Hand-over note after the customer visit

The customer supplies components to machine builders, who fit them into pick-and-place units for small parts. They want a two-finger angular air gripper, 10 mm bore, driven open and shut by air. Volume is 3,000 a year.

**Work**
- Payload 0.02 kg. The arms are fast, so each finger must grip with fifteen times that weight at 5 bar.
- Parts are pins, wires and thin pieces up to 4 mm thick, in pockets 15 mm wide and 2 mm deep. The open fingertips must enter a pocket.
- The grip point lies at least 25 mm ahead of the housing.
- Each finger withstands 6 N pushed outward at the grip point.
- 120 cycles a minute, indoors and dry.

**Air and signal**
- Filtered, unoiled air, 1 to 6 bar, through 4 mm tube; proof pressure 9 bar.
- Opening speed is set on the gripper and stays set when hose fittings are changed. The adjuster must not come out under its key.
- A 24 V DC signal reports open jaws.

**Size**
- Complete, with fingers, fittings and sensor but no lead: 80 x 60 x 22 mm with jaws open, and 70 g.

**Fits existing machines**
- M3 holes, measured from the rear face: two through the broad faces, 16 mm apart at 23 mm; two in each narrow side, 11.4 mm apart at 27 mm, 6 mm deep; two in the rear face, diagonal on 18 x 12 mm, 6 mm deep, round an 11 mm locating recess 1.5 mm deep.
- Some builders fit their own fingers. These need a jaw end 6.4 x 4 mm with two M2.5 holes 5.7 mm apart, the first 3 mm from the tip. Bare jaws must swing from 25° open to 5° past parallel, measured between them.

**Design reasoning**

**What the grip asks of a 10 mm bore**

Fifteen times 0.02 kg is 0.02 x 9.81 x 15 = 2.9 N at each finger. The grip point must lie 25 mm ahead of the housing, and the pivots need some metal in front of them. I put the pivots 2.8 mm behind the front face and the grip point 31.2 mm ahead of them, which is 28.4 mm clear of the housing. Each jaw then needs 2.94 x 31.2 = 92 N mm, plus whatever friction takes.

Three other cases set strength: 9 bar in the housing, 6 N outward on an open finger, and full opening pressure against the open stop.

**One piston is too weak, so there are two**

A 4 mm rod leaves 66 mm² of a 10 mm piston, or 33 N at 5 bar. Pulling two levers at 5 mm from their pivots, one piston gives 33 x 5 / 2 = 82 N mm a jaw, or 2.6 N at the fingers. That fails. Closing with the full face gives 39 N and 3.1 N at the fingers, which leaves almost nothing for friction.

A second, ring-shaped piston round the rod solves this without a larger bore. Air between the two draws the rod back and drives the ring forward. The rod pulls each lever's inner arm and the ring pushes its outer heel, 3.9 mm from the pivot at the open end. The moment is 33 x (5 + 3.9) / 2 = 147 N mm, or 4.7 N at the fingers before friction. Air behind the rod's piston opens the jaws, and the heels push the ring home.

**Two forks on one rod**

Both inner arms must take hold of the same rod. Mirrored levers at one height would collide there. Each lever instead has a 2 mm thick fork on one side of its 6.4 mm thickness. One lever is turned over, so the forks pass above and below a 2 mm tongue on the rod with 0.2 mm between, and one lever pattern serves both jaws.

The forks stand square to the rod at mid stroke, so they lean only 10° either way over the full swing. Rod and ring meet the levers through 4 mm hardened rollers, cut from ground shafting, on 2 mm pins.

The levers are milled from 420 stainless bar bought at 32 HRC, so no heat treatment follows machining. They turn on bought 2.5 x 14 mm dowels. The heaviest case is opening at 6 bar with 6 N outward on the finger. The heel roller then carries about 79 N and the pivot about 100 N: 100 / (2.5 x 5.8) = 7 MPa in the lever's bore.

The rod and its piston are 303 stainless. The ring piston is hard-anodised 7075, with two lugs that the housing's slot guides. At 79 N the lugs bend over their seat, and the weakest section, 2.5 mm thick, sees 79 x 2.4 / 6.6 = 29 MPa.

**Fingers that open only as far as the pocket allows**

The levers have room to swing from 15° out to 5° in, though the piston meets the cap about 1° sooner. Fingers that closed parallel would use 15° of that, and would stand about 24 mm wide when open, too wide for a 15 mm pocket. I lean the hook faces by 10° so that they meet flat with each jaw still 10° out. Open, they leave 4.9 mm at the narrowest place and measure 13.2 mm across, 2 mm back from the tip.

The price is that these fingers use only 0.44 mm of the rod's 1.68 mm stroke.

The fingers are milled from 6061. The thinnest section, behind the hook, is 2.2 x 8 mm; 6 N at the hook puts about 5 MPa there. A shallow notch centres a wire or pin.

**A housing that carries the air**

The housing needs a sensor slot, and an extruded 6063 section gives a T-slot in each narrow side. The alternative is T-cutting two slots in every piece of bar. At 3,000 a year the housings use 116 m of section before saw cuts, so a die is reasonable.

The wall between bore and T-slot is 1.4 mm. At 9 bar its hoop stress is about 0.9 x 5 / 1.4 = 3.2 MPa. The bore is honed and hard anodised as the running face.

Both ports sit on one narrow side, above and below the T-slot. The upper one feeds the gap between the pistons through a 1 mm hole slanted by 14°, which passes the T-slot's corner with 1.1 mm of metal. The lower one feeds a lengthwise duct to the rear chamber. A pressed ball shuts the duct's open end.

**Opening speed stays in the housing**

Bought elbow flow controls take 4 mm tubes and also throttle, but their setting leaves with them. A brass needle therefore sits in the opening duct. The rear chamber also empties past it, so it slows closing too. Two turns of its 0.25 mm thread lift a 3° taper by 0.5 mm and open π x 1 x 0.5 x tan 3° = 0.08 mm².

The lower port has a bought flow control, which throttles only the air leaving and so only closing. On the upper port it would slow opening as well, and that setting would be lost with the fitting. A plain push-in elbow stands there instead.

The thread acts as a jack against whatever retains the needle. A collar that was only pressed in could be lifted by the key, so the housing is also staked over it.

**Signal and lead**

A bonded magnet on the piston works a bought 24 V solid-state switch, held in a small extruded bracket in the T-slot. The switch is meant to report open jaws. A stroke of 0.44 mm is too short to tell a gripped part from an empty grip. The lead leaves rearward and crosses no moving joint.

**Assembly and service**

1. Ball, needle and collar go into the housing, which is then staked.
2. The ring piston slides over the rod. The centre pin, its rollers and an E-clip follow, and the set goes in from the front.
3. The cap, with O-ring and rubber bumper, closes the rear under a circlip.
4. Each lever slides over its centre roller and swings into line. Its dowel is pushed down to a ledge and a set screw locks it.
5. Fingers, elbows and switch go on last.

Bore, seals, pivots and rollers are greased for life, since the air is unoiled. A 2 mm hole below each dowel lets a drift push it out. The needle is not meant to be removed.

**Check against the brief**

- Grip of 2.9 N at 5 bar: 4.7 N before friction; to be tested.
- Parts to 4 mm: met, 4.9 mm opening.
- 15 mm pocket: met, 13.2 mm.
- Grip point 25 mm ahead: met, 28.4 mm.
- 6 N outward at the grip point: met by calculation; 5 MPa in the finger, 29 MPa in the ring piston's lug, against yield near 275 and 500 MPa. The heel roller's line contact on the lug peaks near 440 MPa, against about 1.7 x 500 = 850 MPa at first yield.
- 120 cycles a minute: 0.44 mm at an estimated 11 mm/s takes 0.04 s each way; rate and life to be tested.
- Opening at 1 bar: 7.9 N of thrust against an estimated 4 N of seal drag; to be tested.
- 9 bar proof: low stress by calculation; to be tested.
- 4 mm tube and an opening speed that stays in the housing: met, as the upper elbow is plain and the lower one throttles only closing, so no fitting's setting slows opening. That the adjuster can't come out under its key isn't shown: the key's jacking force has to be worked out against the staked lip, 0.4 mm thick, and the lip's hold is to be tested.
- 24 V open signal: missed with thick parts, to be tested with thin ones. The piston moves 0.44 mm at most and only about 0.1 mm when a 4 mm part is gripped, so the signal may stay on with a thick part. Before release a 24 V switch that senses a jaw well ahead of its pivot, where it travels further, must replace the magnetic one; its hysteresis, its mass and a place that leaves the 25 mm reach and the bare jaws' swing free have to be worked out. The housing's die must wait until then, as the T-slots are there for the magnetic switch. This change isn't in the model yet: it still has the magnetic switch and its T-slots.
- Size, 80 x 60 x 22 mm at most: met with the magnetic switch, 72 x 52 x 18.2 mm.
- Mass, 70 g at most: met with the magnetic switch, 61 g estimated.
- Bare jaws, 25° open to 5° past parallel: met, 30° open to about 8° past parallel, with the required jaw end.
- Mounting holes: all present, but none of the faces is clear for a plate of any size. Beside the broad faces the elbows reach 0.9 mm past the housing, so a wide plate must stop short of them. A rear plate needs a relief, because the switch stands 2.6 mm behind that face. On the switch side the bracket stands 1 mm proud. On the port side the upper elbow must be turned aside, and a plate must leave room for both fittings. The new switch and its lead must leave every mounting face clear, and the customer must say before release whether the existing plates clear the fittings.

Two hazards stay open. The grip is lost when the air is. The customer must say before release whether a dropped part can do harm; if so, a spring or a piloted check valve must keep the jaws shut. A flat plate can swing between the bare metal hooks. Their friction has to be worked out for the arm's acceleration, and the hooks need pads or another shape if it falls short. The signal does not confirm a gripped part, which the brief doesn't ask for.

design.py (build123d, millimetres) builds the pieces and their assembly, and ends with product, the parts list, where each made piece names the folder of its shop programs. Its other words: bodies: what moves as one, the first standing still; joins: how the copies of a body hold; joints: a tree, each at 0 in the pose drawn; holds_by: the pair that keeps a setting, or hand, or load; flexible: thin and springy; stops: copies that meet at the end of a range; loops: pins that close a linkage; followers: pushed along until they touch; cables: drawn only; order: each copy with the way it comes from, and how far; show: about six seconds of the product at work; stands: false if it is held, hung or bolted down; mounted: what a wall, door or bench holds; set: formed after fitting; along: threaded on before the wire is fixed; in_place: wound, tied or threaded where it sits; yearly: how many are made in a year; spec: the ratings, loads, sizes and flows of such a product; turn: leaves its place by turning; drives: what moves each axis; tools: tool points with their payload. Part 1 of 2:

FILE: design.py
"""Two-finger angular air gripper: 10 mm bore, double acting, two opposed pistons.

x runs from the rear face to the fingers, +y is the port side. The jaws stand open.
Air between the pistons draws the rod back and drives the ring piston forward: the rod pulls the levers' forks,
the ring's lugs push their heels, and the jaws close. Air behind the piston opens them.
"""
import math

from build123d import *


# Threads and fits
M2, M2_5, M3 = 2, 2.5, 3
PITCH = {M2: 0.4, M2_5: 0.45, M3: 0.5}
FINE = 0.25  # pitch of the needle's M2 thread
RUN = 0.03  # play of levers and rollers; on a stock pin or shaft it is given in the hole
SLIDE = 0.08  # play of pistons and plugs, off the shaft, before anodising
SLIP = 0.01  # play of the centre pin in the rod
PRESS = 0.04  # interference of the needle's collar in its reamed bore
LEAD = 0.3  # lead-in chamfer
BREAK = 0.2  # chamfer on edges, small pins and holes
DRILL_POINT = 140

# Body
BODY_L, BODY_W, BODY_H = 38.6, 23, 16.4
BODY_R = 0.4  # edges of the extrusion
BORE = 10
SLOT_W, SLOT_DEPTH = 6.5, 10.5  # the levers' slot
RELIEF, RELIEF_CONE = 10.4, 0.35  # keeps the seals off the slot's edges as they go in
RECESS, RECESS_DEPTH = 11, 3.6  # 11 H9 after anodising: locating recess and seat of the cap
CLIP_X, CLIP_SLOT, CLIP_GROOVE = 1.5, 1.1, 11.4  # DIN 472 groove for an 11 bore
GROOVE_MOUTH, GROOVE_LIP = 5.4, 1.6  # two like T-slots: either takes the switch bracket
GROOVE_W, GROOVE_FLOOR, GROOVE_R = 6.6, 6.4, 0.2  # behind their lips
PIVOT_X, PIVOT_Y = 35.8, 5
PIVOT_D, SHAFT_L, SHAFT_LEAD = 2.5, 14, 0.4  # ISO 8734 dowels, pushed into H7 holes
SHAFT_SEAT, KNOCK_D = 15.2, 2  # each stops on a ledge in the lower cheek; the hole goes on for a drift
LOCK_Z, LOCK_L, LOCK_KEY = 5.2, 4, 0.9  # M2 set screws of the pivot shafts
FACE_MOUNT_X, FACE_MOUNT_PITCH = 23, 16  # M3, right through
SIDE_MOUNT_X, SIDE_MOUNT_PITCH = 27, 11.4  # M3
REAR_MOUNTS = [(9, 6), (-9, -6)]  # y, z of two M3, diagonal on 18 x 12
MOUNT_DEPTH, MOUNT_DRILL = 6, 7

# Air ways
PORT_X = 18.8  # M3 x 0.5 ports: the upper one closes, the lower one opens
PORT_Z = 5.5
PORT_THREAD, PORT_DRILL = 4, 7.3
SPOT_FACE_D, SPOT_FACE_DEPTH = 6, 0.3  # a full, machined seat for each fitting's gasket
FEED_D, FEED_SLANT, FEED_RISE = 1, 14, 0.7  # from the closing port to the gap between the pistons
DUCT_D, DUCT_Y, DUCT_Z, DUCT_L = 1.6, 4.5, -5.9, 18.4  # drilled from the rear, past the needle, to the opening port
BALL_D, BALL_X = 2.05, 1.4  # an oversize ball, pressed in, shuts the duct
BALL_SEAT, BALL_SEAT_L = 2, 2.6  # reamed
NEEDLE_X, NEEDLE_BORE, NEEDLE_BORE_L = 7.2, 3, 4.6  # reamed; the O-ring works here, outside the thread
NEEDLE_THREAD, NEEDLE_DRILL = 7.3, 7.9  # M2 x 0.25, depths from the side face; the needle has room to go on until it meets a seat drilled oversize
SEAT_D, SEAT_L = 1, 11.5  # from the needle to the inlet
INLET_D, INLET_DROP = 8, 1.5  # a crescent under the bore leads into the rear chamber

# Levers: u runs along a lever from its pivot, v outward
JAW_OPEN, JAW_SHUT = 15, -5
LEVER_L, LEVER_T = 17.2, 6.4
LEVER_IN, LEVER_OUT = -3, 1  # v of the blade's faces
SCREW_U = [8.5, 14.2]  # M2.5 at 5.7 pitch
HUB_R, BLADE_ROOT = 2.5, 3.6
HEEL_U, HEEL_R, HEEL_FILLET, EAR_R = 2.4, 0.8, 1.6, 1.8
ROLLER_U, ROLLER_V = -1.2, 4.4  # axis of the side roller
ROLLER_D, ROLLER_L = 4, 4
POCKET_W, POCKET_U, POCKET_V, POCKET_R = 4.2, 1.6, 2.2, 1  # between the ears
PIN_D = 2  # all rollers run on this size
ROLLER_PIN_L = 6.3  # DIN 5402 needle rollers: they slip into H7 ears with grease, and the body's cheeks shut them in
CENTRE_ROLLER_L = 2.1
FORK_T = 2  # thin, so that the two forks pass above and below the rod's tongue
FORK_W, FORK_ROOT, FORK_L, FORK_R = 6.6, 3.4, 5.9, 0.5
FLANK_FROM = 4.7  # the slot's straight flanks begin here, short of where the roller bears
FORK_BEVEL = 0.5  # on the prongs' tips: turns the tongue square as the lever goes in

# Fingers, in the frame of their lever
JAW_PINCH = 10  # the hooks close flat on each other at this angle; bare levers go on to JAW_SHUT
FINGER_REAR, FINGER_WALL = 5.5, 4  # the wall that is screwed to the lever
FINGER_TOP, FINGER_H, HOOK_H = 7.7, 12.6, 8
FINGER_KNEE, FINGER_SLANT = 17, 40  # where the back turns inward, and by how much
FINGER_IN = -4.3  # v of the inner face behind the hook
FINGER_STEP, STEP_R = 18.4, 3  # where the finger is cut down to the hook's height
HOOK_FROM, HOOK_TO = 27.6, 33.2  # along the closed hook face, from the pivots
THROAT_R, HOOK_R, BACK_R = 2.6, 0.5, 1
NOTCH_AT, NOTCH_R, NOTCH_DEPTH = 31.2, 1.1, 0.3  # centres a wire or pin
FINGER_HOLE, FINGER_SCREW_L = 2.7, 8

# Pistons and cap
CORD, GLAND_W, GLAND_DEPTH = 1, 1.3, 0.75  # the cap's O-ring, in a static gland
PACKING_D, PACKING_W, PACKING_SLOT = 6.5, 1.4, 1.8  # low-friction Z-ring 10 x 6.5 x 1.4 on each piston, and its groove
CUP_D, CUP_W, CUP_SLOT = 7, 2.1, 2.5  # pneumatic U-cup 4 x 7 x 2.1 on the rod, and its groove
CUP_MOUTH, CUP_AT = 6, 0.6  # the cup snaps in behind a low rim
LIP_T, LIP_FREE = 0.5, 0.15  # the packings' webs and lips, and how far they stand out when free
ROD_D, ROD_UNDER, ROD_BORE = 4, 0.03, 4.05  # 4 f9 for the U-cup; the ring piston's bore before anodising
HEAD_L = 3.5
SPIGOT_D, SPIGOT_L = 5, 6.4  # carries the magnet; with bare levers it meets the bumper and then lands on the cap
PIN_AT = 28.4  # centre pin, from the piston's rear face
TONGUE_T, TONGUE_NOSE, TONGUE_BACK = 2, 2, 4.1
TONGUE_RAMP = 30  # the flats run out at this angle, so that the rod seal slides over them
MAGNET_D, MAGNET_L = 9.5, 3
RING_L, RING_LAND = 8.7, 4  # the ring piston's skirt, and where its packing's groove begins
LUG_D, LUG_W, LUG_T, LUG_TIP = 22, 6.3, 3.4, 1.3
LUG_SEAT_D = 13  # bears on the slot's floor when the jaws are open
DISH_D, DISH_FLOOR_D, DISH_DEPTH = 12.4, 7.4, 1.8  # clears the forks
CAP_L, CAP_FLANGE = 4, 1
BUMPER_D, BUMPER_T = 3, 1
BUMPER_SEAT, BUMPER_SUNK = 3.6, 0.8  # holds all of the bumper when it is pressed flush
PIN_HEAD_D, PIN_HEAD_L, PIN_GRIP, PIN_TAIL = 3.2, 0.6, 6.5, 1  # centre pin
E_CLIP_D, E_CLIP_OUT, E_CLIP_T, E_CLIP_SLOT = 1.5, 4, 0.4, 0.45  # DIN 6799
CLIP_T, CLIP_B, CLIP_LUG, CLIP_HOLE, CLIP_GAP = 1, 1.5, 3.3, 1.2, 3  # DIN 472

# Throttle needle, standing open; lengths from the body's side face
COLLAR_BORE, COLLAR_SUNK, COLLAR_L = 2, 0.4, 1.5  # pressed in after the needle, whose head backs against it
STAKE_D, STAKE_LIP = 4, 2.6  # a ring punch closes the bore's mouth over the collar, so that the key can't jack it out
NEEDLE_SUNK, NEEDLE_NECK = 0.1, 1.9  # its neck stands in the collar
NEEDLE_SOCKET, NEEDLE_PILOT = 1, 1.3  # depths of the hexagon for the lock screws' key, and of its hole
NEEDLE_CORD, NEEDLE_GLAND_AT, NEEDLE_GLAND_W, NEEDLE_GLAND_D = 0.6, 1.9, 0.8, 2.1
NEEDLE_HEAD, NEEDLE_SCREW, NEEDLE_L = 3.1, 5.8, 8.5  # ends of head, thread and tip
NEEDLE_RELIEF_D, NEEDLE_RELIEF_W = 1.6, 1.4
NEEDLE_TAPER, NEEDLE_LIFT = 3, 0.5  # degrees a side; two turns open 0.08 mm2, and a quarter turn gives a stroke of about 0.2 s

# Switch for a 4 mm round groove with a 3 mm neck, and its bracket; y from the bore's axis
SWITCH_D, SWITCH_RIB, SWITCH_L = 4, 2.8, 22
SWITCH_Y, SWITCH_FACE = 8.7, 11.3  # its screw, nipped up to 0.05 N m, lifts it off the slot's floor, and the bracket against the lips
SWITCH_SCREW_X, SWITCH_NOSE, SWITCH_SCREW_L = 17.4, 2, 4
LAMP_AT, LAMP_L, LAMP_W = 13.3, 3, 1.7  # the lamp's window, from the lead's end
BRACKET_X, BRACKET_L = 4.3, 16.7
BRIDGE_L, BRIDGE_TOP, ACCESS_D = 5.7, 12.5, 2.5
BRACKET_FOOT, BRACKET_PLAY = 6.8, 0.3  # play of extruded faces, to the slot and to the switch

# The switch's lead: through a sleeve, round a tied coil, to its cut end
CABLE_D, CABLE_Y = 2.6, -9.4
SLEEVE_D, SLEEVE_L = 3.8, 16
SLEEVE_X, SLEEVE_Y, SLEEVE_TURN = -5.4, -8.9, 19
COIL = [(-26, 0, 9), (-33.5, 7, 8), (-43.5, 7.5, 6.5), (-49, 0.5, 5), (-46.5, -7.5, 4), (-35.5, -12, 6), (-28.5, -8, 6.5), (-27, -0.5, 6),
        (-32.5, 7, 5.5), (-43, 6.5, 2), (-49.5, -1, 1.5), (-49, -9.5, 2.5), (-39, -16.5, 7.5), (-30, -16, 12), (-23, -7.5, 15), (-20.5, -1.5, 12),
        (-24.5, 6, 4.5), (-33, 6, 1.5), (-39.5, 1.5, 3), (-42, -7, 9.5), (-47.5, -18.5, 27.5)]
TIE_AT, TIE_TURN, TIE_LEAN = (-33, 7, 6.8), 66, -10
TIE_BUNDLE, TIE_W, TIE_T = 5.6, 2.5, 1
TIE_HEAD_L, TIE_HEAD_W, TIE_HEAD_H = 4.6, 4.4, 3.4

# Elbows, M3 to 4 mm tube, the upper one plain and the lower one a flow control: heights from the seat, the socket's lengths from the stud's axis
STUD_THREAD, STUD_D, STUD_BORE = 3, 4.6, 1.2
STUD_FOOT = 5.4
GASKET_D, GASKET_T = 5, 0.3  # comes captive on the stud
ELBOW_D, ELBOW_FROM, ELBOW_TO = 7.2, 2.2, 13.5
HEX_AF, HEX_TO = 5.5, 15.8
NUT_AF, NUT_TO = 4.5, 17.8
KNOB_D, KNOB_FROM, KNOB_TO, KNOB_RIBS = 5, 19.6, 23.6, 18
SOCKET_AT, SOCKET_D, SOCKET_NECK, SOCKET_FROM, SOCKET_TO = 7.2, 7.8, 6, 4.4, 13.6
GUIDE_D, GUIDE_TO = 7.2, 14.6
TUBE_D, GUIDE_SEAT, GUIDE_FROM = 4, 6.4, 10.6
BUTTON_NECK, BUTTON_D, BUTTON_FROM, BUTTON_TO = 5.2, 7.2, 15.4, 16.8
SOCKET_TURNS = [-5, 147]  # upper and lower socket: degrees up from +x

# Worked out
AXIS_Z = PORT_Z + ELBOW_D / 2
SIDE_Y = BODY_W / 2
LIP_Y = SIDE_Y - GROOVE_LIP
SLOT_X = BODY_L - SLOT_DEPTH
FORK_LEAN = (JAW_OPEN + JAW_SHUT) / 2  # the forks stand square to the rod at mid stroke
PISTON_L = PIN_AT + TONGUE_NOSE
FINGER_OUT = LEVER_OUT + FINGER_WALL
FINGER_LOW = FINGER_TOP - FINGER_H
CAP_X = RECESS_DEPTH - CAP_FLANGE
GLAND_D = BORE - 2 * GLAND_DEPTH
SHANK_D = ROD_D - ROD_UNDER
ROLLER_BORE, FORK_SLOT = PIN_D + RUN, ROLLER_D + RUN
PISTON_GLAND = SPIGOT_L + (HEAD_L - PACKING_SLOT) / 2
CAP_GLAND = (CAP_L + CAP_FLANGE - GLAND_W) / 2
LEGS_TOP = LIP_Y + LEAD
LOW, MID = (Align.CENTER, Align.CENTER, Align.MIN), (Align.MIN, Align.CENTER, Align.CENTER)


def turned(u, v, degrees):
    """The point (u, v) turned about the origin."""
    a = math.radians(degrees)
    return u * math.cos(a) - v * math.sin(a), u * math.sin(a) + v * math.cos(a)


def pin_x(jaw):
    """Where the centre pin stands at a jaw angle."""
    return PIVOT_X + PIVOT_Y * math.tan(math.radians(jaw - FORK_LEAN))


def roller_xy(jaw):
    """Where the left side roller stands at a jaw angle."""
    x, y = turned(ROLLER_U, ROLLER_V, jaw)
    return PIVOT_X + x, PIVOT_Y + y


def point_depth(d):
    """Length of a drill's point."""
    return d / 2 / math.tan(math.radians(DRILL_POINT / 2))


def revolved(outline, plane=Plane.XZ, mode=Mode.ADD):
    """Revolves an outline of (radius, length) about the plane's upright axis."""
    with BuildSketch(plane, mode=Mode.PRIVATE) as half:
        Polygon(*outline, align=None)
    revolve(half.sketch, Axis(plane.origin, plane.y_dir), mode=mode)


def bored(steps, lead=BREAK):
    """Outline of a drilled hole along +z: (diameter, depth) steps, a mouth chamfered lead deep, and the drill's point."""
    outline = [(0, 0), (steps[0][0] / 2 + BREAK, 0), (steps[0][0] / 2, lead)]
    for (d, depth), (smaller, _) in zip(steps, [*steps[1:], (0, 0)]):
        outline += [(d / 2, depth), (smaller / 2, depth + point_depth(d - smaller))]
    return outline


def tapped(d, thread, drill):
    return [(d, thread), (d - PITCH[d], drill)]


def gland(at, d, floor, width=GLAND_W):
    """The four corners of a groove in a diameter d."""
    return [(d / 2, at), (floor / 2, at), (floor / 2, at + width), (d / 2, at + width)]


def rod(d, length, edge=BREAK):
    """Outline of a plain pin with both ends chamfered."""
    return [(0, 0), (d / 2 - edge, 0), (d / 2, edge), (d / 2, length - edge), (d / 2 - edge, length), (0, length)]


STROKE = pin_x(JAW_OPEN) - pin_x(JAW_SHUT)
PISTON_X = pin_x(JAW_OPEN) - PIN_AT
RING_X = SLOT_X - RING_L
SEAT_AT = NEEDLE_DRILL + point_depth(M2 - FINE - SEAT_D)

# Holes of the body: (x, z) on the narrow sides, (x, y) on the broad faces
SIDE_MOUNTS = [(SIDE_MOUNT_X, s * SIDE_MOUNT_PITCH / 2) for s in (1, -1)]
PORTS = [(PORT_X, s * PORT_Z) for s in (1, -1)]
FACE_MOUNTS = [(FACE_MOUNT_X, s * FACE_MOUNT_PITCH / 2) for s in (1, -1)]
PIVOTS = [(PIVOT_X, s * PIVOT_Y) for s in (1, -1)]
LOCK_THREAD, LOCK_DRILL = SIDE_Y - PIVOT_Y, SIDE_Y - PIVOT_Y + PIVOT_D / 8
FEED_START = (PORT_X, SIDE_Y, PORT_Z + FEED_RISE)
FEED_WAY = (0, *turned(-1, 0, FEED_SLANT))
FEED_L = SIDE_Y


def body_section():
    """The extruded section, y across and z up: a T-slot in each narrow side."""
    with BuildSketch(mode=Mode.PRIVATE) as section:
        RectangleRounded(BODY_W, BODY_H, BODY_R)
        for side in (-1, 1):
            with Locations((side * (GROOVE_FLOOR + LIP_Y) / 2, 0)):
                RectangleRounded(LIP_Y - GROOVE_FLOOR, GROOVE_W, GROOVE_R, mode=Mode.SUBTRACT)
            with Locations((side * SIDE_Y, 0)):
                Rectangle(3 * GROOVE_LIP, GROOVE_MOUTH, mode=Mode.SUBTRACT)
        fillet([v for v in section.vertices() if abs(v.X) > LIP_Y + 1 and abs(v.Y) < GROOVE_W], BODY_R)
    return section.sketch


def make_body(staked=True):
    def drill(at, way, steps, lead=BREAK):
        mouth_plane = Plane(at, z_dir=way)
        revolved(bored(steps, lead), Plane(at, mouth_plane.x_dir, -mouth_plane.y_dir), Mode.SUBTRACT)

    with BuildPart() as body:
        extrude(Plane.YZ * body_section(), BODY_L)
        revolved([(0, 0), (RECESS / 2 + LEAD, 0), (RECESS / 2, LEAD), *gland(CLIP_X, RECESS, CLIP_GROOVE, CLIP_SLOT), (RECESS / 2, RECESS_DEPTH),
                  (BORE / 2 + BREAK, RECESS_DEPTH), (BORE / 2, RECESS_DEPTH + RELIEF_CONE), (BORE / 2, SLOT_X - LEAD - RELIEF_CONE), (RELIEF / 2, SLOT_X - LEAD),
                  (RELIEF / 2, BODY_L - LEAD), (RELIEF / 2 + LEAD, BODY_L), (0, BODY_L)], Plane((0, 0, 0), (0, 0, 1), (0, 1, 0)), Mode.SUBTRACT)
        with BuildSketch(Plane.XZ):  # the slot, with a lead-in for the levers
            cheek = [(SLOT_X, SLOT_W / 2), (BODY_L - LEAD, SLOT_W / 2), (BODY_L, SLOT_W / 2 + LEAD)]
            Polygon(*[(x, -z) for x, z in cheek], *cheek[::-1], align=None)
        extrude(amount=BODY_W, both=True, mode=Mode.SUBTRACT)
        with BuildSketch(Plane.YZ.offset(SLOT_X + 2 * LEAD)):  # the same lead-in along both sides, where the levers go in
            with Locations((SIDE_Y, 0), (-SIDE_Y, 0)):
                with GridLocations(0, SLOT_W, 1, 2):
                    RegularPolygon(LEAD, 4)
        extrude(amount=SLOT_DEPTH, mode=Mode.SUBTRACT)
        for x, y in PIVOTS:
            drill((x, y, BODY_H / 2), (0, 0, -1), [(PIVOT_D, SHAFT_SEAT), (KNOCK_D, BODY_H)])
            with Locations(Plane((x, y, -BODY_H / 2), z_dir=(0, 0, -1))):
                CounterSinkHole(KNOCK_D / 2, PIVOT_D / 2 + BREAK, BODY_H - SHAFT_SEAT, counter_sink_angle=90)
        for side in (1, -1):
            for x, y in FACE_MOUNTS:
                drill((x, y, side * BODY_H / 2), (0, 0, -side), [(M3, BODY_H / 2 - 2)])
            for x, z in SIDE_MOUNTS:
                drill((x, side * SIDE_Y, z), (0, -side, 0), tapped(M3, MOUNT_DEPTH, MOUNT_DRILL))
            drill((PIVOT_X, side * SIDE_Y, LOCK_Z), (0, -side, 0), tapped(M2, LOCK_THREAD, LOCK_DRILL))
        for y, z in REAR_MOUNTS:
            drill((0, y, z), (1, 0, 0), tapped(M3, MOUNT_DEPTH, MOUNT_DRILL))
        for x, z in PORTS:
            with Locations(Plane((x, SIDE_Y, z), z_dir=(0, 1, 0))):
                Hole(SPOT_FACE_D / 2, SPOT_FACE_DEPTH)
            drill((x, SIDE_Y - SPOT_FACE_DEPTH, z), (0, -1, 0), tapped(M3, PORT_THREAD - SPOT_FACE_DEPTH, PORT_DRILL - SPOT_FACE_DEPTH))
        drill((0, DUCT_Y, DUCT_Z), (1, 0, 0), [(BALL_SEAT, BALL_SEAT_L), (DUCT_D, DUCT_L)])
        drill((NEEDLE_X, SIDE_Y, -PORT_Z), (0, -1, 0), [(NEEDLE_BORE, NEEDLE_BORE_L), (M2, NEEDLE_THREAD), (M2 - FINE, NEEDLE_DRILL), (SEAT_D, SEAT_L)], RELIEF_CONE)
        with Locations(Plane((NEEDLE_X, 0, -INLET_DROP), z_dir=(1, 0, 0))):
            Cylinder(INLET_D / 2, CLIP_SLOT, mode=Mode.SUBTRACT)
        with Locations(Plane(FEED_START, z_dir=FEED_WAY)):
            Cylinder(FEED_D / 2, FEED_L, align=LOW, mode=Mode.SUBTRACT)
        if staked:  # the lip over the needle's collar, and the punch's mark round it
            mouth = Plane((NEEDLE_X, SIDE_Y, -PORT_Z), (1, 0, 0), (0, 0, -1))
            revolved(gland(0, STAKE_D, STAKE_LIP, COLLAR_SUNK), mouth)
            revolved([(NEEDLE_BORE / 2, 0), (STAKE_D / 2, 0), (STAKE_D / 2, COLLAR_SUNK)], mouth, Mode.SUBTRACT)
    return body.part


def piston_outline():
    head, spigot, shank, front = BORE - SLIDE, SPIGOT_D - SLIDE, SHANK_D, SPIGOT_L + HEAD_L
    return [(0, 0), (spigot / 2 - LEAD, 0), (spigot / 2, LEAD), (spigot / 2, SPIGOT_L), (head / 2 - BREAK, SPIGOT_L), (head / 2, SPIGOT_L + BREAK),
            *gland(PISTON_GLAND, head, PACKING_D, PACKING_SLOT), (head / 2, front - BREAK), (head / 2 - BREAK, front), (shank / 2, front),
            (shank / 2, PISTON_L - 2 * LEAD), (shank / 2 - LEAD, PISTON_L), (0, PISTON_L)]


def make_piston():
    with BuildPart() as piston:
        revolved(piston_outline())
        with BuildSketch(Plane.XZ):  # two flats leave the tongue, and run out in ramps
            root = Vector(TONGUE_T / 2, PIN_AT - TONGUE_BACK)
            ramp = root + Vector(*turned(0, -ROD_D, TONGUE_RAMP))
            Polygon(ramp, (ramp.X, PISTON_L), (root.X, PISTON_L), root, align=None)
            mirror(about=Plane.YZ)
        extrude(amount=ROD_D, both=True, mode=Mode.SUBTRACT)
        with Locations(Plane((TONGUE_T / 2, 0, PIN_AT), z_dir=(1, 0, 0)), Plane((-TONGUE_T / 2, 0, PIN_AT), z_dir=(-1, 0, 0))):
            CounterSinkHole(PIN_D / 2, PIN_D / 2 + BREAK, counter_sink_angle=90)
    return piston.part


def ring_outline():
    skirt, face = BORE - SLIDE, RING_L + LUG_T
    return [(CUP_MOUTH / 2 + LEAD, 0), (skirt / 2 - LEAD, 0), (skirt / 2, LEAD), *gland(RING_LAND, skirt, PACKING_D, PACKING_SLOT), (skirt / 2, RING_L),
            (LUG_SEAT_D / 2, RING_L), (LUG_D / 2, face - LUG_TIP), (LUG_D / 2, face), (DISH_D / 2, face), (DISH_FLOOR_D / 2, face - DISH_DEPTH),
            (ROD_BORE / 2, face - DISH_DEPTH), *gland(CUP_AT, ROD_BORE, CUP_D, CUP_SLOT)[:0:-1], (CUP_MOUTH / 2, CUP_AT), (CUP_MOUTH / 2, LEAD)]


def make_ring_piston():
    with BuildPart() as ring:
        revolved(ring_outline())
        with PolarLocations(LUG_W / 2, 2):  # two flats leave the lugs, which the slot guides
            with Locations((0, 0, RING_L)):
                Box(LUG_D, LUG_D, LUG_T, align=(Align.MIN, Align.CENTER, Align.MIN), mode=Mode.SUBTRACT)
    return ring.part


def cap_outline():
    flange, spigot = RECESS - SLIDE, BORE - SLIDE
    return [(0, 0), (flange / 2, 0), (flange / 2, CAP_FLANGE), (spigot / 2, CAP_FLANGE), *gland(CAP_GLAND, spigot, GLAND_D), (spigot / 2, CAP_L - LEAD), (spigot / 2 - LEAD, CAP_L),
            (BUMPER_SEAT / 2, CAP_L), (BUMPER_SEAT / 2, CAP_L - BUMPER_SUNK), (0, CAP_L - BUMPER_SUNK)]


def make_cap():
    with BuildPart() as cap:
        revolved(cap_outline())
    return cap.part


def make_bumper():
    with BuildPart() as bumper:
        Cylinder(BUMPER_D / 2, BUMPER_T, align=LOW)
    return bumper.part


def lever_plan():
    """Blade, hub and heel, which have the lever's full thickness."""
    top, back = ROLLER_V + EAR_R, ROLLER_U - EAR_R
    with BuildSketch(mode=Mode.PRIVATE) as plan:
        Polygon((-HUB_R, -HUB_R), (BLADE_ROOT - 1, -HUB_R), (BLADE_ROOT, LEVER_IN), (LEVER_L, LEVER_IN), (LEVER_L, LEVER_OUT), (HEEL_U, LEVER_OUT), (HEEL_U, top),
                (back, top), (back, ROLLER_V - BREAK), (-HUB_R, 1), align=None)
        for corner, radius in [((-HUB_R, -HUB_R), HUB_R), ((back, top), EAR_R), ((HEEL_U, top), HEEL_R), ((HEEL_U, LEVER_OUT), HEEL_FILLET),
                               ((LEVER_L, LEVER_IN), LEAD), ((LEVER_L, LEVER_OUT), LEAD)]:
            fillet(plan.vertices().sort_by_distance((*corner, 0))[0], radius)
    return plan.sketch


def fork_plan():
    """The inner arm, whose open slot takes a centre roller."""
    with BuildSketch(mode=Mode.PRIVATE) as plan:
        prong = [(HUB_R - BREAK, 0), (FORK_W / 2, -FORK_ROOT), (FORK_W / 2, -FORK_L)]
        Polygon(*[(-u, v) for u, v in prong], *prong[::-1], align=None)
        with Locations((0, -FLANK_FROM - FORK_SLOT / 2)):
            SlotCenterToCenter(FORK_SLOT, FORK_SLOT, rotation=90, mode=Mode.SUBTRACT)
        fillet(plan.vertices().group_by(Axis.Y)[0], FORK_R)
    return plan.sketch.rotate(Axis.Z, -FORK_LEAN)


def make_lever():
    with BuildPart() as lever:
        extrude(lever_plan(), LEVER_T / 2, both=True)
        extrude(Plane.XY.offset(-LEVER_T / 2) * fork_plan(), FORK_T)
        faces = lever.faces().sort_by(Axis.Z)
        chamfer(faces[0].edges() + faces[-1].edges(), BREAK)  # lead-in to the body's slot
        with BuildSketch(Plane.YZ.rotated((0, 0, -FORK_LEAN))):
            with Locations((-FORK_L, FORK_T - LEVER_T / 2)):
                RegularPolygon(FORK_BEVEL, 4)
        extrude(amount=FORK_W, both=True, mode=Mode.SUBTRACT)
        with BuildSketch(Plane.XZ.offset(-POCKET_V)):  # the side roller's pocket
            with Locations((POCKET_U, 0)):
                RectangleRounded(2 * ROLLER_D, POCKET_W, POCKET_R, align=(Align.MAX, Align.CENTER))
        extrude(amount=-2 * ROLLER_D, mode=Mode.SUBTRACT)
        with Locations(Plane.XY.offset(LEVER_T / 2), -Plane.XY.offset(-LEVER_T / 2)):
            CounterSinkHole((PIVOT_D + RUN) / 2, PIVOT_D / 2 + LEAD, counter_sink_angle=90)
        with Locations((ROLLER_U, ROLLER_V, LEVER_T / 2)):
            CounterSinkHole(PIN_D / 2, PIN_D / 2 + BREAK, counter_sink_angle=90)
        with Locations(*[Plane((u, LEVER_OUT, 0), z_dir=(0, 1, 0)) for u in SCREW_U]):
            CounterSinkHole(M2_5 / 2, M2_5 / 2 + BREAK, counter_sink_angle=90)
    return lever.part


def finger_plan():
    """The shoulder bears on the lever's tip. The hook's face lies on the centre line when the jaw stands at JAW_PINCH."""
    heel, toe = [turned(x, -PIVOT_Y, -JAW_PINCH) for x in (HOOK_FROM, HOOK_TO)]
    back, nose = Vector(*turned(1, 0, -FINGER_SLANT)), Vector(*turned(1, 0, -JAW_PINCH))
    knee = Vector(FINGER_KNEE, FINGER_OUT)
    tip = knee + back * ((Vector(toe) - knee).dot(nose) / back.dot(nose))
    throat, shoulder = (heel[0], FINGER_IN), (LEVER_L, LEVER_OUT)
    with BuildSketch(mode=Mode.PRIVATE) as plan:
        Polygon((FINGER_REAR, FINGER_OUT), (FINGER_REAR, LEVER_OUT), shoulder, (shoulder[0], FINGER_IN), throat, heel, toe, (tip.X, tip.Y), (knee.X, knee.Y), align=None)
        for corner, radius in [(throat, THROAT_R), (heel, HOOK_R), (toe, HOOK_R), ((tip.X, tip.Y), BACK_R), ((knee.X, knee.Y), BACK_R)]:
            fillet(plan.vertices().sort_by_distance((*corner, 0))[0], radius)
        with Locations(turned(NOTCH_AT, NOTCH_DEPTH - NOTCH_R - PIVOT_Y, -JAW_PINCH)):
            Circle(NOTCH_R, mode=Mode.SUBTRACT)
    return plan.sketch


def make_left_finger():
    with BuildPart() as finger:
        extrude(Plane.XY.offset(FINGER_LOW) * finger_plan(), FINGER_H)
        chamfer(finger.faces().sort_by(Axis.Z)[-1].edges(), BREAK)
        with BuildSketch(Plane.XZ):  # the hook is cut down to the upper part
            with Locations((FINGER_STEP, FINGER_TOP - HOOK_H)):
                RectangleRounded(HOOK_TO, FINGER_H, STEP_R, align=(Align.MIN, Align.MAX))
        extrude(amount=HOOK_TO, both=True, mode=Mode.SUBTRACT)
        with Locations(*[Plane((u, FINGER_OUT, 0), z_dir=(0, 1, 0)) for u in SCREW_U]):
            Hole(FINGER_HOLE / 2, FINGER_WALL)
    return finger.part


def make_right_finger():
    with BuildPart() as finger:
        mirror(make_left_finger(), Plane.XZ)
    return finger.part


def centre_pin_outline():
    shank, groove = PIN_D - SLIP, PIN_HEAD_L + PIN_GRIP
    end = groove + E_CLIP_SLOT + PIN_TAIL
    return [(0, 0), (PIN_HEAD_D / 2, 0), (PIN_HEAD_D / 2, PIN_HEAD_L), (shank / 2, PIN_HEAD_L), *gland(groove, shank, E_CLIP_D, E_CLIP_SLOT),
            (shank / 2, end - BREAK), (shank / 2 - BREAK, end), (0, end)]


def make_centre_pin():
    with BuildPart() as pin:
        revolved(centre_pin_outline())
    return pin.part


def roller_outline(d, length):
    bore, edge = ROLLER_BORE, BREAK / 2
    return [(bore / 2 + edge, 0), (d / 2 - edge, 0), (d / 2, edge), (d / 2, length - edge), (d / 2 - edge, length), (bore / 2 + edge, length), (bore / 2, length - edge), (bore / 2, edge)]


def make_centre_roller():
    with BuildPart() as roller:
        revolved(roller_outline(ROLLER_D, CENTRE_ROLLER_L))
    return roller.part


def make_side_roller():
    with BuildPart() as roller:
        revolved(roller_outline(ROLLER_D, ROLLER_L))
    return roller.part


def taper_d(at):
    """The needle's diameter along its taper, which meets the seat's edge after NEEDLE_LIFT."""
    return SEAT_D + 2 * (SEAT_AT - NEEDLE_LIFT - at) * math.tan(math.radians(NEEDLE_TAPER))


def needle_outline():
    head, relief = NEEDLE_BORE - SLIDE, NEEDLE_HEAD + NEEDLE_RELIEF_W
    return [(0, NEEDLE_SUNK), (NEEDLE_NECK / 2, NEEDLE_SUNK), (NEEDLE_NECK / 2, COLLAR_L), (head / 2, COLLAR_L), *gland(NEEDLE_GLAND_AT, head, NEEDLE_GLAND_D, NEEDLE_GLAND_W),
            (head / 2, NEEDLE_HEAD - BREAK), (head / 2 - BREAK, NEEDLE_HEAD), (NEEDLE_RELIEF_D / 2, NEEDLE_HEAD), (NEEDLE_RELIEF_D / 2, relief), (M2 / 2, relief),
            (M2 / 2, NEEDLE_SCREW - BREAK), (M2 / 2 - BREAK, NEEDLE_SCREW), (taper_d(NEEDLE_SCREW) / 2, NEEDLE_SCREW), (taper_d(NEEDLE_L) / 2, NEEDLE_L), (0, NEEDLE_L)]


def make_needle():
    with BuildPart() as needle:
        revolved(needle_outline())
        revolved(bored([(LOCK_KEY, NEEDLE_PILOT)]), Plane((0, 0, NEEDLE_SUNK), (1, 0, 0), (0, -1, 0)), Mode.SUBTRACT)
        with BuildSketch(Plane.XY.offset(NEEDLE_SUNK)):
            RegularPolygon(LOCK_KEY / 2, 6, major_radius=False)
        extrude(amount=NEEDLE_SOCKET, mode=Mode.SUBTRACT)
    return needle.part


def collar_outline():
    outer, edge = NEEDLE_BORE + PRESS, BREAK / 2
    return [(COLLAR_BORE / 2, COLLAR_SUNK), (outer / 2, COLLAR_SUNK), (outer / 2, COLLAR_L - BREAK), (outer / 2 - edge, COLLAR_L), (COLLAR_BORE / 2 + edge, COLLAR_L),
            (COLLAR_BORE / 2, COLLAR_L - edge)]


def make_needle_collar():
    with BuildPart() as collar:
        revolved(collar_outline())
    return collar.part


def bracket_section():
    """The extruded section, y outward from the bore's axis: feet under the lips, a channel for the switch."""
    with BuildSketch(mode=Mode.PRIVATE) as section:
        with Locations((BRACKET_FOOT, 0)):
            Rectangle(LIP_Y - BRACKET_FOOT, GROOVE_W - BRACKET_PLAY, align=MID[:2])
            Rectangle(BRIDGE_TOP - BRACKET_FOOT, GROOVE_MOUTH - BRACKET_PLAY, align=MID[:2])
        fillet([v for v in section.vertices() if abs(v.Y) > GROOVE_MOUTH / 2 or v.X > SIDE_Y], GROOVE_R)
        with Locations((BRACKET_FOOT, 0)):
            SlotCenterToCenter(2 * (SWITCH_Y - BRACKET_FOOT), SWITCH_D + BRACKET_PLAY, mode=Mode.SUBTRACT)
            Rectangle(SWITCH_FACE - BRACKET_FOOT, SWITCH_RIB + BRACKET_PLAY, align=MID[:2], mode=Mode.SUBTRACT)
    return section.sketch


def make_switch_bracket():
    with BuildPart() as bracket:
        extrude(Plane.YZ * bracket_section(), BRACKET_L)
        with Locations((0, LEGS_TOP, 0)):  # behind the bridge only the legs are left
            Box(BRACKET_L - BRIDGE_L, BRIDGE_TOP, GROOVE_W, align=(Align.MIN, Align.MIN, Align.CENTER), mode=Mode.SUBTRACT)
        with Locations(Plane((SWITCH_SCREW_X - BRACKET_X, BRIDGE_TOP, 0), z_dir=(0, 1, 0))):
            CounterSinkHole(ACCESS_D / 2, ACCESS_D / 2 + BREAK, counter_sink_angle=90)
    return bracket.part


# Bought parts

def make_switch():
    with BuildPart() as switch:
        with BuildSketch(Plane.YZ):
            Circle(SWITCH_D / 2)
            Rectangle(SWITCH_FACE - SWITCH_Y, SWITCH_RIB, align=MID[:2])
        extrude(amount=SWITCH_L)
        with Locations(Plane((SWITCH_L - SWITCH_NOSE, SWITCH_FACE - SWITCH_Y, 0), z_dir=(0, 1, 0))):
            Hole(M2_5 / 2)
        with Locations((LAMP_AT, SWITCH_FACE - SWITCH_Y, 0)):
            Box(LAMP_L, 2 * BREAK, LAMP_W, mode=Mode.SUBTRACT)  # window of the lamp
    return switch.part


def make_sleeve():
    with BuildPart() as sleeve:
        Cylinder(SLEEVE_D / 2, SLEEVE_L, align=LOW)
        Hole(CABLE_D / 2)
    return sleeve.part


def make_cable_tie():
    r = TIE_BUNDLE / 2
    with BuildPart() as tie:
        with Locations((r + TIE_HEAD_H / 2, 0, 0)):
            Box(TIE_HEAD_H, TIE_HEAD_W, TIE_HEAD_L)
        fillet(tie.edges(), TIE_T / 2)
        with Locations((r + TIE_HEAD_H / 2, 0, TIE_HEAD_L / 2)):
            Box(TIE_T, TIE_W, TIE_T, mode=Mode.SUBTRACT)  # the slot, its tail cut off
        with BuildSketch(Plane.XZ):
            Circle(r + TIE_T)
            Circle(r, mode=Mode.SUBTRACT)
        extrude(amount=TIE_W / 2, both=True)
    return tie.part


def make_control_stud(throttled=True):
    """The plain elbow's stud is closed, and ends at its spanner flats."""
    with BuildPart() as stud:
        revolved([(0, -STUD_THREAD), (M3 / 2 - LEAD, -STUD_THREAD), (M3 / 2, LEAD - STUD_THREAD), (M3 / 2, 0), (STUD_FOOT / 2, 0), (STUD_FOOT / 2, ELBOW_FROM),
                  (STUD_D / 2, ELBOW_FROM), (STUD_D / 2, ELBOW_TO), (0, ELBOW_TO)])
        for flats, z0, z1 in [(HEX_AF, ELBOW_TO, HEX_TO), (NUT_AF, HEX_TO, NUT_TO)][:2 if throttled else 1]:  # spanner flats and lock nut
            with BuildSketch(Plane.XY.offset(z0)):
                RegularPolygon(flats / 2, 6, major_radius=False)
            extrude(amount=z1 - z0)
            revolved([(flats / 2, z1), (flats, z1 - flats / 4), (flats, z1)], mode=Mode.SUBTRACT)
        with Locations((0, 0, -STUD_THREAD)):
            Cylinder(STUD_BORE / 2, STUD_THREAD + SOCKET_AT + STUD_BORE, align=LOW, mode=Mode.SUBTRACT)
        with Locations(Plane((0, 0, SOCKET_AT), z_dir=(1, 0, 0))):
            Hole(STUD_BORE / 2)
        if throttled:
            with Locations((0, 0, NUT_TO)):
                Hole(M2_5 / 2, NUT_TO - ELBOW_TO)
    return stud.part


def make_control_gasket():
    with BuildPart() as gasket:
        with Locations((0, 0, -GASKET_T)):
            Cylinder(GASKET_D / 2, GASKET_T, align=LOW)
        Hole(M3 / 2)
    return gasket.part


def make_control_knob():
    with BuildPart() as knob:
        with BuildSketch(Plane.XY.offset(KNOB_FROM)):
            Circle(KNOB_D / 2)
            with PolarLocations(KNOB_D / 2, KNOB_RIBS):
                Rectangle(LEAD, LEAD, rotation=45, mode=Mode.SUBTRACT)
        extrude(amount=KNOB_TO - KNOB_FROM)
        revolved([(r, KNOB_FROM + z) for r, z in rod(KNOB_D + BREAK, KNOB_TO - KNOB_FROM, 2 * BREAK)], mode=Mode.INTERSECT)
        with Locations((0, 0, ELBOW_TO)):
            Cylinder(M2_5 / 2, KNOB_FROM - ELBOW_TO, align=LOW)
    return knob.part


SOCKET_PLANE = Plane((0, 0, SOCKET_AT), (0, 0, 1), (0, 1, 0))


def make_control_elbow():
    with BuildPart() as elbow:
        revolved([(r, ELBOW_FROM + z) for r, z in rod(ELBOW_D, ELBOW_TO - ELBOW_FROM, LEAD)])
        revolved([(0, 0), (SOCKET_NECK / 2, 0), (SOCKET_NECK / 2, SOCKET_FROM - 1), (SOCKET_D / 2, SOCKET_FROM), (SOCKET_D / 2, SOCKET_TO - LEAD),
                  (SOCKET_D / 2 - LEAD, SOCKET_TO), (0, SOCKET_TO)], SOCKET_PLANE)
        revolved([(0, 0), (STUD_BORE, 0), (STUD_BORE, SOCKET_FROM), (TUBE_D / 2, SOCKET_FROM), (TUBE_D / 2, GUIDE_FROM), (GUIDE_SEAT / 2, GUIDE_FROM),
                  (GUIDE_SEAT / 2, SOCKET_TO), (0, SOCKET_TO)], SOCKET_PLANE, Mode.SUBTRACT)
        Hole(STUD_D / 2)
    return elbow.part


def make_control_guide():
    with BuildPart() as guide:
        revolved([(GUIDE_SEAT / 2 - LEAD, GUIDE_FROM), (GUIDE_SEAT / 2, GUIDE_FROM), (GUIDE_SEAT / 2, SOCKET_TO), (GUIDE_D / 2, SOCKET_TO), (GUIDE_D / 2, GUIDE_TO - BREAK),
                  (GUIDE_D / 2 - BREAK, GUIDE_TO), (BUTTON_NECK / 2, GUIDE_TO), (BUTTON_NECK / 2, SOCKET_TO - 1), (GUIDE_SEAT / 2 - LEAD, SOCKET_TO - 1)], SOCKET_PLANE)
    return guide.part


def make_control_button():
    with BuildPart() as button:
        revolved([(TUBE_D / 2, GUIDE_FROM + 1), (BUTTON_NECK / 2, GUIDE_FROM + 1), (GUIDE_SEAT / 2 - LEAD, SOCKET_TO - 1), (BUTTON_NECK / 2, SOCKET_TO - 1),
                  (BUTTON_NECK / 2, BUTTON_FROM), (BUTTON_D / 2, BUTTON_FROM), (BUTTON_D / 2, BUTTON_TO - LEAD),
                  (BUTTON_D / 2 - LEAD, BUTTON_TO), (TUBE_D / 2 + LEAD, BUTTON_TO), (TUBE_D / 2, BUTTON_TO - LEAD)], SOCKET_PLANE)
    return button.part


def make_o_ring(inner, outer, cord):
    """As fitted: squeezed alike by the two diameters that it seals between."""
    with BuildPart() as ring:
        Torus((inner + outer) / 4, cord / 2)
    return ring.part


def make_bore_seal():
    """A Z-ring, drawn free: its folded web bends, so that it bears lightly on the bore, and it seals both ways."""
    inner, outer, fold = PACKING_D / 2 - LIP_FREE / 2, BORE / 2 + LIP_FREE, (PACKING_W - LIP_T) / 2
    web = [(inner, 0), (inner + fold, -fold), (outer - fold, fold), (outer, 0)]
    with BuildPart() as seal:
        revolved([(r, z - LIP_T / 2) for r, z in web] + [(r, z + LIP_T / 2) for r, z in web[::-1]])
    return seal.part


def make_rod_seal():
    """A U-cup, drawn free: its lips at z = 0 face the air, and its heel stands clear of the rod."""
    inner, outer = ROD_D / 2 - LIP_FREE, CUP_D / 2 + LIP_FREE
    with BuildPart() as seal:
        revolved([(inner, LIP_T / 2), (inner + LIP_T, 0), ((inner + outer) / 2, 0.6 * CUP_W), (outer - LIP_T, 0), (outer, LIP_T / 2),
                  (outer - 2 * LIP_FREE, CUP_W / 2), (outer - 2 * LIP_FREE, CUP_W), (inner + 2 * LIP_FREE, CUP_W), (inner + 2 * LIP_FREE, CUP_W / 2)])
    return seal.part


def make_pivot_shaft():
    """The end with the 15 degree lead, which goes in first, lies at z = 0."""
    r = PIVOT_D / 2
    with BuildPart() as dowel:
        revolved([(0, 0), (r - SHAFT_LEAD * math.tan(math.radians(15)), 0), (r, SHAFT_LEAD), (r, SHAFT_L), (0, SHAFT_L)])
        fillet(dowel.edges().sort_by(Axis.Z)[-1], BREAK)
    return dowel.part


def make_roller_pin():
    with BuildPart() as pin:
        revolved(rod(PIN_D, ROLLER_PIN_L))
    return pin.part


def make_magnet():
    with BuildPart() as magnet:
        Cylinder(MAGNET_D / 2, MAGNET_L, align=LOW)
        Hole(SPIGOT_D / 2)
    return magnet.part


def make_ball():
    with BuildPart() as ball:
        Sphere(BALL_D / 2)
    return ball.part


def make_circlip():
    outer = CLIP_GROOVE / 2
    with BuildPart() as clip:
        with BuildSketch():
            Circle(outer)
            with Locations((0, -0.2 * CLIP_B)):
                Circle(outer - 0.8 * CLIP_B, mode=Mode.SUBTRACT)
            with Locations((0, -outer)):
                RectangleRounded(CLIP_GAP + 4 * CLIP_HOLE, 2 * CLIP_LUG, CLIP_HOLE)
            Circle(outer, mode=Mode.INTERSECT)
            Rectangle(CLIP_GAP, 2 * outer, align=(Align.CENTER, Align.MAX), mode=Mode.SUBTRACT)
            with Locations(*[(s * (CLIP_GAP / 2 + CLIP_HOLE), CLIP_LUG - CLIP_HOLE - outer) for s in (1, -1)]):
                Circle(CLIP_HOLE / 2, mode=Mode.SUBTRACT)
        extrude(amount=CLIP_T)
    return clip.part


def make_e_clip():
    with BuildPart() as clip:
        with BuildSketch():
            Circle(E_CLIP_OUT / 2)
            Circle(E_CLIP_D / 2, mode=Mode.SUBTRACT)
            Rectangle(E_CLIP_OUT, 0.85 * E_CLIP_D, align=MID[:2], mode=Mode.SUBTRACT)
        extrude(amount=E_CLIP_T)
    return clip.part


def make_set_screw(d, length, key):
    with BuildPart() as screw:
        revolved([(0, -length), (0.38 * d, -length), (d / 2, 0.12 * d - length), (d / 2, 0), (0, 0)])
        with BuildSketch():
            RegularPolygon(key / 2, 6, major_radius=False)
        extrude(amount=-0.39 * length, mode=Mode.SUBTRACT)
    return screw.part


def make_finger_screw():
    head, key = 4.5, 2  # ISO 4762 M2.5
    with BuildPart() as screw:
        revolved([(0, -FINGER_SCREW_L), (M2_5 / 2 - LEAD, -FINGER_SCREW_L), (M2_5 / 2, LEAD - FINGER_SCREW_L), (M2_5 / 2, 0), (head / 2, 0),
                  (head / 2, M2_5 - BREAK), (head / 2 - BREAK, M2_5), (0, M2_5)])
        with BuildSketch(Plane.XY.offset(M2_5)):
            RegularPolygon(key / 2, 6, major_radius=False)
        extrude(amount=-0.55 * M2_5, mode=Mode.SUBTRACT)
    return screw.part


# Places

def on_axis(x):
    """A round piece on the bore's axis, its z toward the fingers."""
    return Location((x, 0, AXIS_Z), (0, 90, 0))


def facing(x, y, z, way):
    """A piece whose z points to +y or -y, z taken from the bore's axis."""
    return Location((x, y, AXIS_Z + z), (-90 * way, 0, 0))

LEFT = Location((PIVOT_X, PIVOT_Y, AXIS_Z), (0, 0, JAW_OPEN))
RIGHT = Location((PIVOT_X, -PIVOT_Y, AXIS_Z), (0, 0, -JAW_OPEN))
JAWS = [LEFT, RIGHT * Rot(180, 0, 0)]  # one lever, turned over
CENTRE = Location((pin_x(JAW_OPEN), 0, AXIS_Z))
UPPER, LOWER = [facing(x, SIDE_Y, z, 1) * Rot(0, 0, -turn) for (x, z), turn in zip(PORTS, SOCKET_TURNS)]
NEEDLE = facing(NEEDLE_X, SIDE_Y, -PORT_Z, -1)
SWITCH_X = SWITCH_SCREW_X + SWITCH_NOSE - SWITCH_L
SLEEVE_AT, SLEEVE_WAY = Vector(SLEEVE_X, SLEEVE_Y, AXIS_Z), Vector(*turned(-1, 0, -SLEEVE_TURN), 0)
TIE = Location(TIE_AT, (0, 0, TIE_TURN)) * Rot(TIE_LEAN, 0, 0)

if __name__ == "__main__":
    lever, shaft, centre_roller, side_roller = make_lever(), make_pivot_shaft(), make_centre_roller(), make_side_roller()
    bore_seal, lock_screw, finger_screw = make_bore_seal(), make_set_screw(M2, LOCK_L, LOCK_KEY), make_finger_screw()
    roller_pin, gasket = make_roller_pin(), make_control_gasket()
    elbow, guide, button = make_control_elbow(), make_control_guide(), make_control_button()
    assembly = Compound(children=[
        Location((0, 0, AXIS_Z)) * make_body(),  # Body-1
        on_axis(CAP_X) * make_cap(),  # Cap-1
        on_axis(CAP_X + CAP_L - BUMPER_SUNK) * make_bumper(),  # Bumper-1
        on_axis(CAP_X - CLIP_T) * make_circlip(),  # Circlip-1
        on_axis(PISTON_X) * make_piston(),  # Piston-1
        on_axis(PISTON_X + SPIGOT_L - MAGNET_L) * make_magnet(),  # Magnet-1
        on_axis(RING_X) * make_ring_piston(),  # Ring piston-1
        on_axis(CAP_X + CAP_GLAND + GLAND_W / 2) * make_o_ring(GLAND_D, BORE, CORD),  # Cap seal-1
        *[on_axis(x + PACKING_SLOT / 2) * bore_seal for x in (PISTON_X + PISTON_GLAND, RING_X + RING_LAND)],  # Bore seal
        on_axis(RING_X + CUP_AT + CUP_SLOT - CUP_W) * make_rod_seal(),  # Rod seal-1
        CENTRE * Location((0, 0, PIN_GRIP / 2 + PIN_HEAD_L), (180, 0, 0)) * make_centre_pin(),  # Centre pin-1
        *[CENTRE * Pos(0, 0, z) * centre_roller for z in (LEVER_T / 2 - CENTRE_ROLLER_L, -LEVER_T / 2)],  # Centre roller
        CENTRE * Location((0, 0, -PIN_GRIP / 2 - E_CLIP_T), (0, 0, 180)) * make_e_clip(),  # E-clip-1
        *[jaw * lever for jaw in JAWS],  # Lever
        *[jaw * Pos(ROLLER_U, ROLLER_V, -ROLLER_L / 2) * side_roller for jaw in JAWS],  # Side roller
        *[jaw * Pos(ROLLER_U, ROLLER_V, -ROLLER_PIN_L / 2) * roller_pin for jaw in JAWS],  # Roller pin
        *[Location((x, y, AXIS_Z + BODY_H / 2 - SHAFT_SEAT)) * shaft for x, y in PIVOTS],  # Pivot shaft
        *[facing(PIVOT_X, s * (PIVOT_Y + PIVOT_D / 2 + LOCK_L), LOCK_Z, s) * lock_screw for s in (1, -1)],  # Lock screw
        LEFT * make_left_finger(),  # Left finger-1
        RIGHT * make_right_finger(),  # Right finger-1
        *[jaw * Location((u, FINGER_OUT, 0), (-90, 0, 0)) * finger_screw for jaw in JAWS for u in SCREW_U],  # Finger screw
        NEEDLE * make_needle(),  # Needle-1
        NEEDLE * Pos(0, 0, NEEDLE_GLAND_AT + NEEDLE_GLAND_W / 2) * make_o_ring(NEEDLE_GLAND_D, NEEDLE_BORE, NEEDLE_CORD),  # Needle seal-1
        NEEDLE * make_needle_collar(),  # Needle collar-1
        Location((BALL_X, DUCT_Y, AXIS_Z + DUCT_Z)) * make_ball(),  # Ball-1
        LOWER * make_control_stud(),  # Control stud-1
        LOWER * gasket,  # Control gasket-1
        LOWER * make_control_knob(),  # Control knob-1
        LOWER * elbow,  # Control elbow-1
        LOWER * guide,  # Control guide-1
        LOWER * button,  # Control button-1
        UPPER * make_control_stud(throttled=False),  # Plain stud-1
        UPPER * gasket,  # Plain gasket-1
        UPPER * elbow,  # Plain elbow-1
        UPPER * guide,  # Plain guide-1
        UPPER * button,  # Plain button-1
        Location((BRACKET_X, 0, AXIS_Z), (180, 0, 0)) * make_switch_bracket(),  # Switch bracket-1
        Location((SWITCH_X, -SWITCH_Y, AXIS_Z), (180, 0, 0)) * make_switch(),  # Switch-1
        facing(SWITCH_SCREW_X, -GROOVE_FLOOR - SWITCH_SCREW_L, 0, -1) * make_set_screw(M2_5, SWITCH_SCREW_L, 1.3),  # Switch screw-1
        Plane(SLEEVE_AT, z_dir=SLEEVE_WAY).location * make_sleeve(),  # Sleeve-1
        TIE * make_cable_tie(),  # Cable tie-1
    ])


def thread(d, start, end, male=False, pitch=None):
    return {"male": male, "d": d, "pitch": pitch or PITCH[d], "from": list(start), "to": list(end)}


def lead_points():
    """The lead's points, each with its direction."""
    fixed = [(Vector(SWITCH_X, CABLE_Y, AXIS_Z), Vector(-1, 0, 0)), (SLEEVE_AT, SLEEVE_WAY), (SLEEVE_AT + SLEEVE_WAY * SLEEVE_L, SLEEVE_WAY)]
    row = [fixed[-1][0], *map(Vector, COIL), Vector(COIL[-1])]
    free = [(b, ((b - a).normalized() + ((c - b).normalized() if c != b else Vector())).normalized()) for a, b, c in zip(row, row[1:], row[2:])]
    return [["body", list(at), list(way)] for at, way in fixed + free]


CONTROL = "elbow flow control valve M3, 4 mm push-in, meter-out, 10 bar"
CONTROL_PARTS = ["Control stud", "Control gasket", "Control knob", "Control elbow", "Control guide", "Control button"]
ELBOW = "plain elbow fitting M3, 4 mm push-in, 10 bar"
ELBOW_PARTS = ["Plain stud", "Plain gasket", "Plain elbow", "Plain guide", "Plain button"]
X, Y, Z = [1, 0, 0], [0, 1, 0], [0, 0, 1]
SWING = JAW_OPEN - JAW_PINCH  # with these fingers on
PINCH = pin_x(JAW_OPEN) - pin_x(JAW_PINCH)
RING_PINCH = roller_xy(JAW_PINCH)[0] - roller_xy(JAW_OPEN)[0]
HOOK = [*(LEFT * Pos(*turned(NOTCH_AT, -PIVOT_Y, -JAW_PINCH), FINGER_TOP - HOOK_H / 2)).position]
MOUTHS = [[*(place * Pos(SOCKET_TO, 0, SOCKET_AT)).position] for place in (UPPER, LOWER)]
NEEDLE_TURN = 360 * NEEDLE_LIFT / FINE

product = {
    "name": "Two-finger angular air gripper, 10 mm bore",
    "yearly": 3000,
    "pieces": {
        "Body": {"folder": "body", "material": "aluminium 6063-T6", "finish": "anodised aluminium", "set": True,
                 "threads": [thread(M2, (NEEDLE_X, SIDE_Y - NEEDLE_BORE_L, -PORT_Z), (NEEDLE_X, SIDE_Y - NEEDLE_THREAD, -PORT_Z), pitch=FINE)]},
        "Piston": {"folder": "piston", "material": "stainless steel 303", "finish": "stainless steel"},
        "Ring piston": {"folder": "ring_piston", "material": "aluminium 7075-T6", "finish": "anodised aluminium"},
        "Cap": {"folder": "cap", "material": "aluminium 6061-T6", "finish": "anodised aluminium"},
        "Bumper": {"folder": "bumper", "material": "rubber NBR", "finish": "black rubber"},
        "Lever": {"folder": "lever", "material": "stainless steel 420", "finish": "stainless steel"},  # bar sold hardened and tempered, 32 HRC
        "Centre pin": {"folder": "centre_pin", "material": "stainless steel 420", "finish": "ground steel"},
        "Centre roller": {"folder": "centre_roller", "material": "hardened shaft steel", "finish": "ground steel"},
        "Side roller": {"folder": "side_roller", "material": "hardened shaft steel", "finish": "ground steel"},
        "Left finger": {"folder": "left_finger", "material": "aluminium 6061-T6", "finish": "polished aluminium"},
        "Right finger": {"folder": "right_finger", "material": "aluminium 6061-T6", "finish": "polished aluminium"},
        "Needle": {"folder": "needle", "material": "brass C360", "finish": "brass",
                   "threads": [thread(M2, (0, 0, NEEDLE_HEAD + NEEDLE_RELIEF_W), (0, 0, NEEDLE_SCREW), True, FINE)]},
        "Needle collar": {"folder": "needle_collar", "material": "brass C360", "finish": "brass"},
        "Switch bracket": {"folder": "switch_bracket", "material": "aluminium 6063-T6", "finish": "anodised aluminium"},
        "Pivot shaft": {"bought": "hardened dowel pin 2.5 m6 x 14, steel, ISO 8734", "material": "hardened steel, 60 HRC", "finish": "ground steel", "grams": 0.54},
        "Roller pin": {"bought": "needle roller 2 x 6.3, flat ends, DIN 5402-3, grade G2", "material": "hardened steel, 60 HRC", "finish": "ground steel", "grams": 0.15},
        "Bore seal": {"bought": "pneumatic piston seal 10 x 6.5 x 1.4, low-friction double-acting Z-ring, NBR, 12 bar", "material": "rubber NBR", "finish": "black rubber", "grams": 0.03},
        "Rod seal": {"bought": "pneumatic rod seal 4 x 7 x 2.1, low-friction U-cup, NBR, 16 bar", "material": "rubber NBR", "finish": "black rubber", "grams": 0.05},
        "Cap seal": {"bought": "ORING 8x1", "material": "rubber NBR"},
        "Needle seal": {"bought": "ORING 2x0.6", "material": "rubber NBR"},
        "Magnet": {"bought": "bonded ferrite ring magnet 9.5 x 5 x 3, magnetised along", "material": "bonded ferrite", "finish": "dark brown plastic", "grams": 0.55},
        "Circlip": {"bought": "bore circlip DIN 472 11 x 1, groove 11.4 x 1.1", "material": "spring steel", "finish": "blackened spring steel", "grams": 0.31, "flexible": True},
        "E-clip": {"bought": "DIN6799 1.5"},
        "Ball": {"bought": f"BALL {BALL_D}"},
        "Lock screw": {"bought": "ISO4026 M2x4", "finish": "blackened steel"},
        "Switch screw": {"bought": "ISO4026 M2.5x4", "finish": "blackened steel"},
        "Finger screw": {"bought": "ISO4762 M2.5x8", "finish": "stainless steel"},
        "Control stud": {"bought": CONTROL, "material": "brass", "finish": "nickel", "grams": 2.4,
                         "threads": [thread(M3, (0, 0, 0), (0, 0, -STUD_THREAD), True), thread(M2_5, (0, 0, NUT_TO), (0, 0, ELBOW_TO))]},
        "Control gasket": {"bought": CONTROL, "material": "PVC", "finish": "white plastic", "grams": 0.01},
        "Control knob": {"bought": CONTROL, "material": "brass", "finish": "#9a8062 metal", "grams": 0.8, "threads": [thread(M2_5, (0, 0, KNOB_FROM), (0, 0, ELBOW_TO), True)]},
        "Control elbow": {"bought": CONTROL, "material": "pbt", "finish": "white plastic", "grams": 0.9},
        "Control guide": {"bought": CONTROL, "material": "stainless steel", "finish": "stainless steel", "grams": 0.2},
        "Control button": {"bought": CONTROL, "material": "pom", "finish": "white plastic", "grams": 0.1},
        "Plain stud": {"bought": ELBOW, "material": "brass", "finish": "nickel", "grams": 2.3, "threads": [thread(M3, (0, 0, 0), (0, 0, -STUD_THREAD), True)]},
        "Plain gasket": {"bought": ELBOW, "material": "PVC", "finish": "white plastic", "grams": 0.01},
        "Plain elbow": {"bought": ELBOW, "material": "pbt", "finish": "white plastic", "grams": 0.9},
        "Plain guide": {"bought": ELBOW, "material": "stainless steel", "finish": "stainless steel", "grams": 0.2},
        "Plain button": {"bought": ELBOW, "material": "pom", "finish": "white plastic", "grams": 0.1},
        "Switch": {"bought": "solid-state magnetic cylinder switch for a 4 mm round groove, 3-wire NPN, 24 V DC 40 mA, with lamp and lead", "material": "pbt",
                   "finish": "light grey plastic", "grams": 0.6,
                   "threads": [thread(M2_5, (SWITCH_L - SWITCH_NOSE, SWITCH_FACE - SWITCH_Y, 0), (SWITCH_L - SWITCH_NOSE, -SWITCH_D / 2, 0))]},
        "Sleeve": {"bought": "cable marker sleeve 2.6 x 16", "material": "PVC", "finish": "white plastic", "grams": 0.1},
        "Cable tie": {"bought": "cable tie 2.5 x 100, nylon, 80 N", "material": "pa66", "finish": "black nylon", "grams": 0.15, "flexible": True},
    },
    # The rollers turn on their pins, and a flow control's elbow swivels and its knob screws; each is listed with what carries it
    "bodies": {
        "body": ["Body-1"],
        "piston": ["Piston-1", "Magnet-1", "Bore seal-1", "Centre pin-1", "Centre roller-1", "Centre roller-2", "E-clip-1"],
        "ring piston": ["Ring piston-1", "Bore seal-2", "Rod seal-1"],
        "left jaw": ["Lever-1", "Side roller-1", "Roller pin-1", "Left finger-1", "Finger screw-1", "Finger screw-2"],
        "right jaw": ["Lever-2", "Side roller-2", "Roller pin-2", "Right finger-1", "Finger screw-3", "Finger screw-4"],
        "needle": ["Needle-1", "Needle seal-1"],
    },
    # The lock screws and the fingers' screws go in with medium thread locker.
    # Bore, rod, seals, pivots, forks and rollers are greased for life with lithium soap grease; the air needs no oil.
    "joins": [["Ball-1", "Body-1", "press"], ["Bumper-1", "Cap-1", "glue"], ["Magnet-1", "Piston-1", "glue"],
              ["Needle collar-1", "Body-1", "press"], ["Body-1", "Needle collar-1", "stake"],
              *[[f"{kind} guide-1", f"{kind} elbow-1", "press"] for kind in ("Control", "Plain")]],
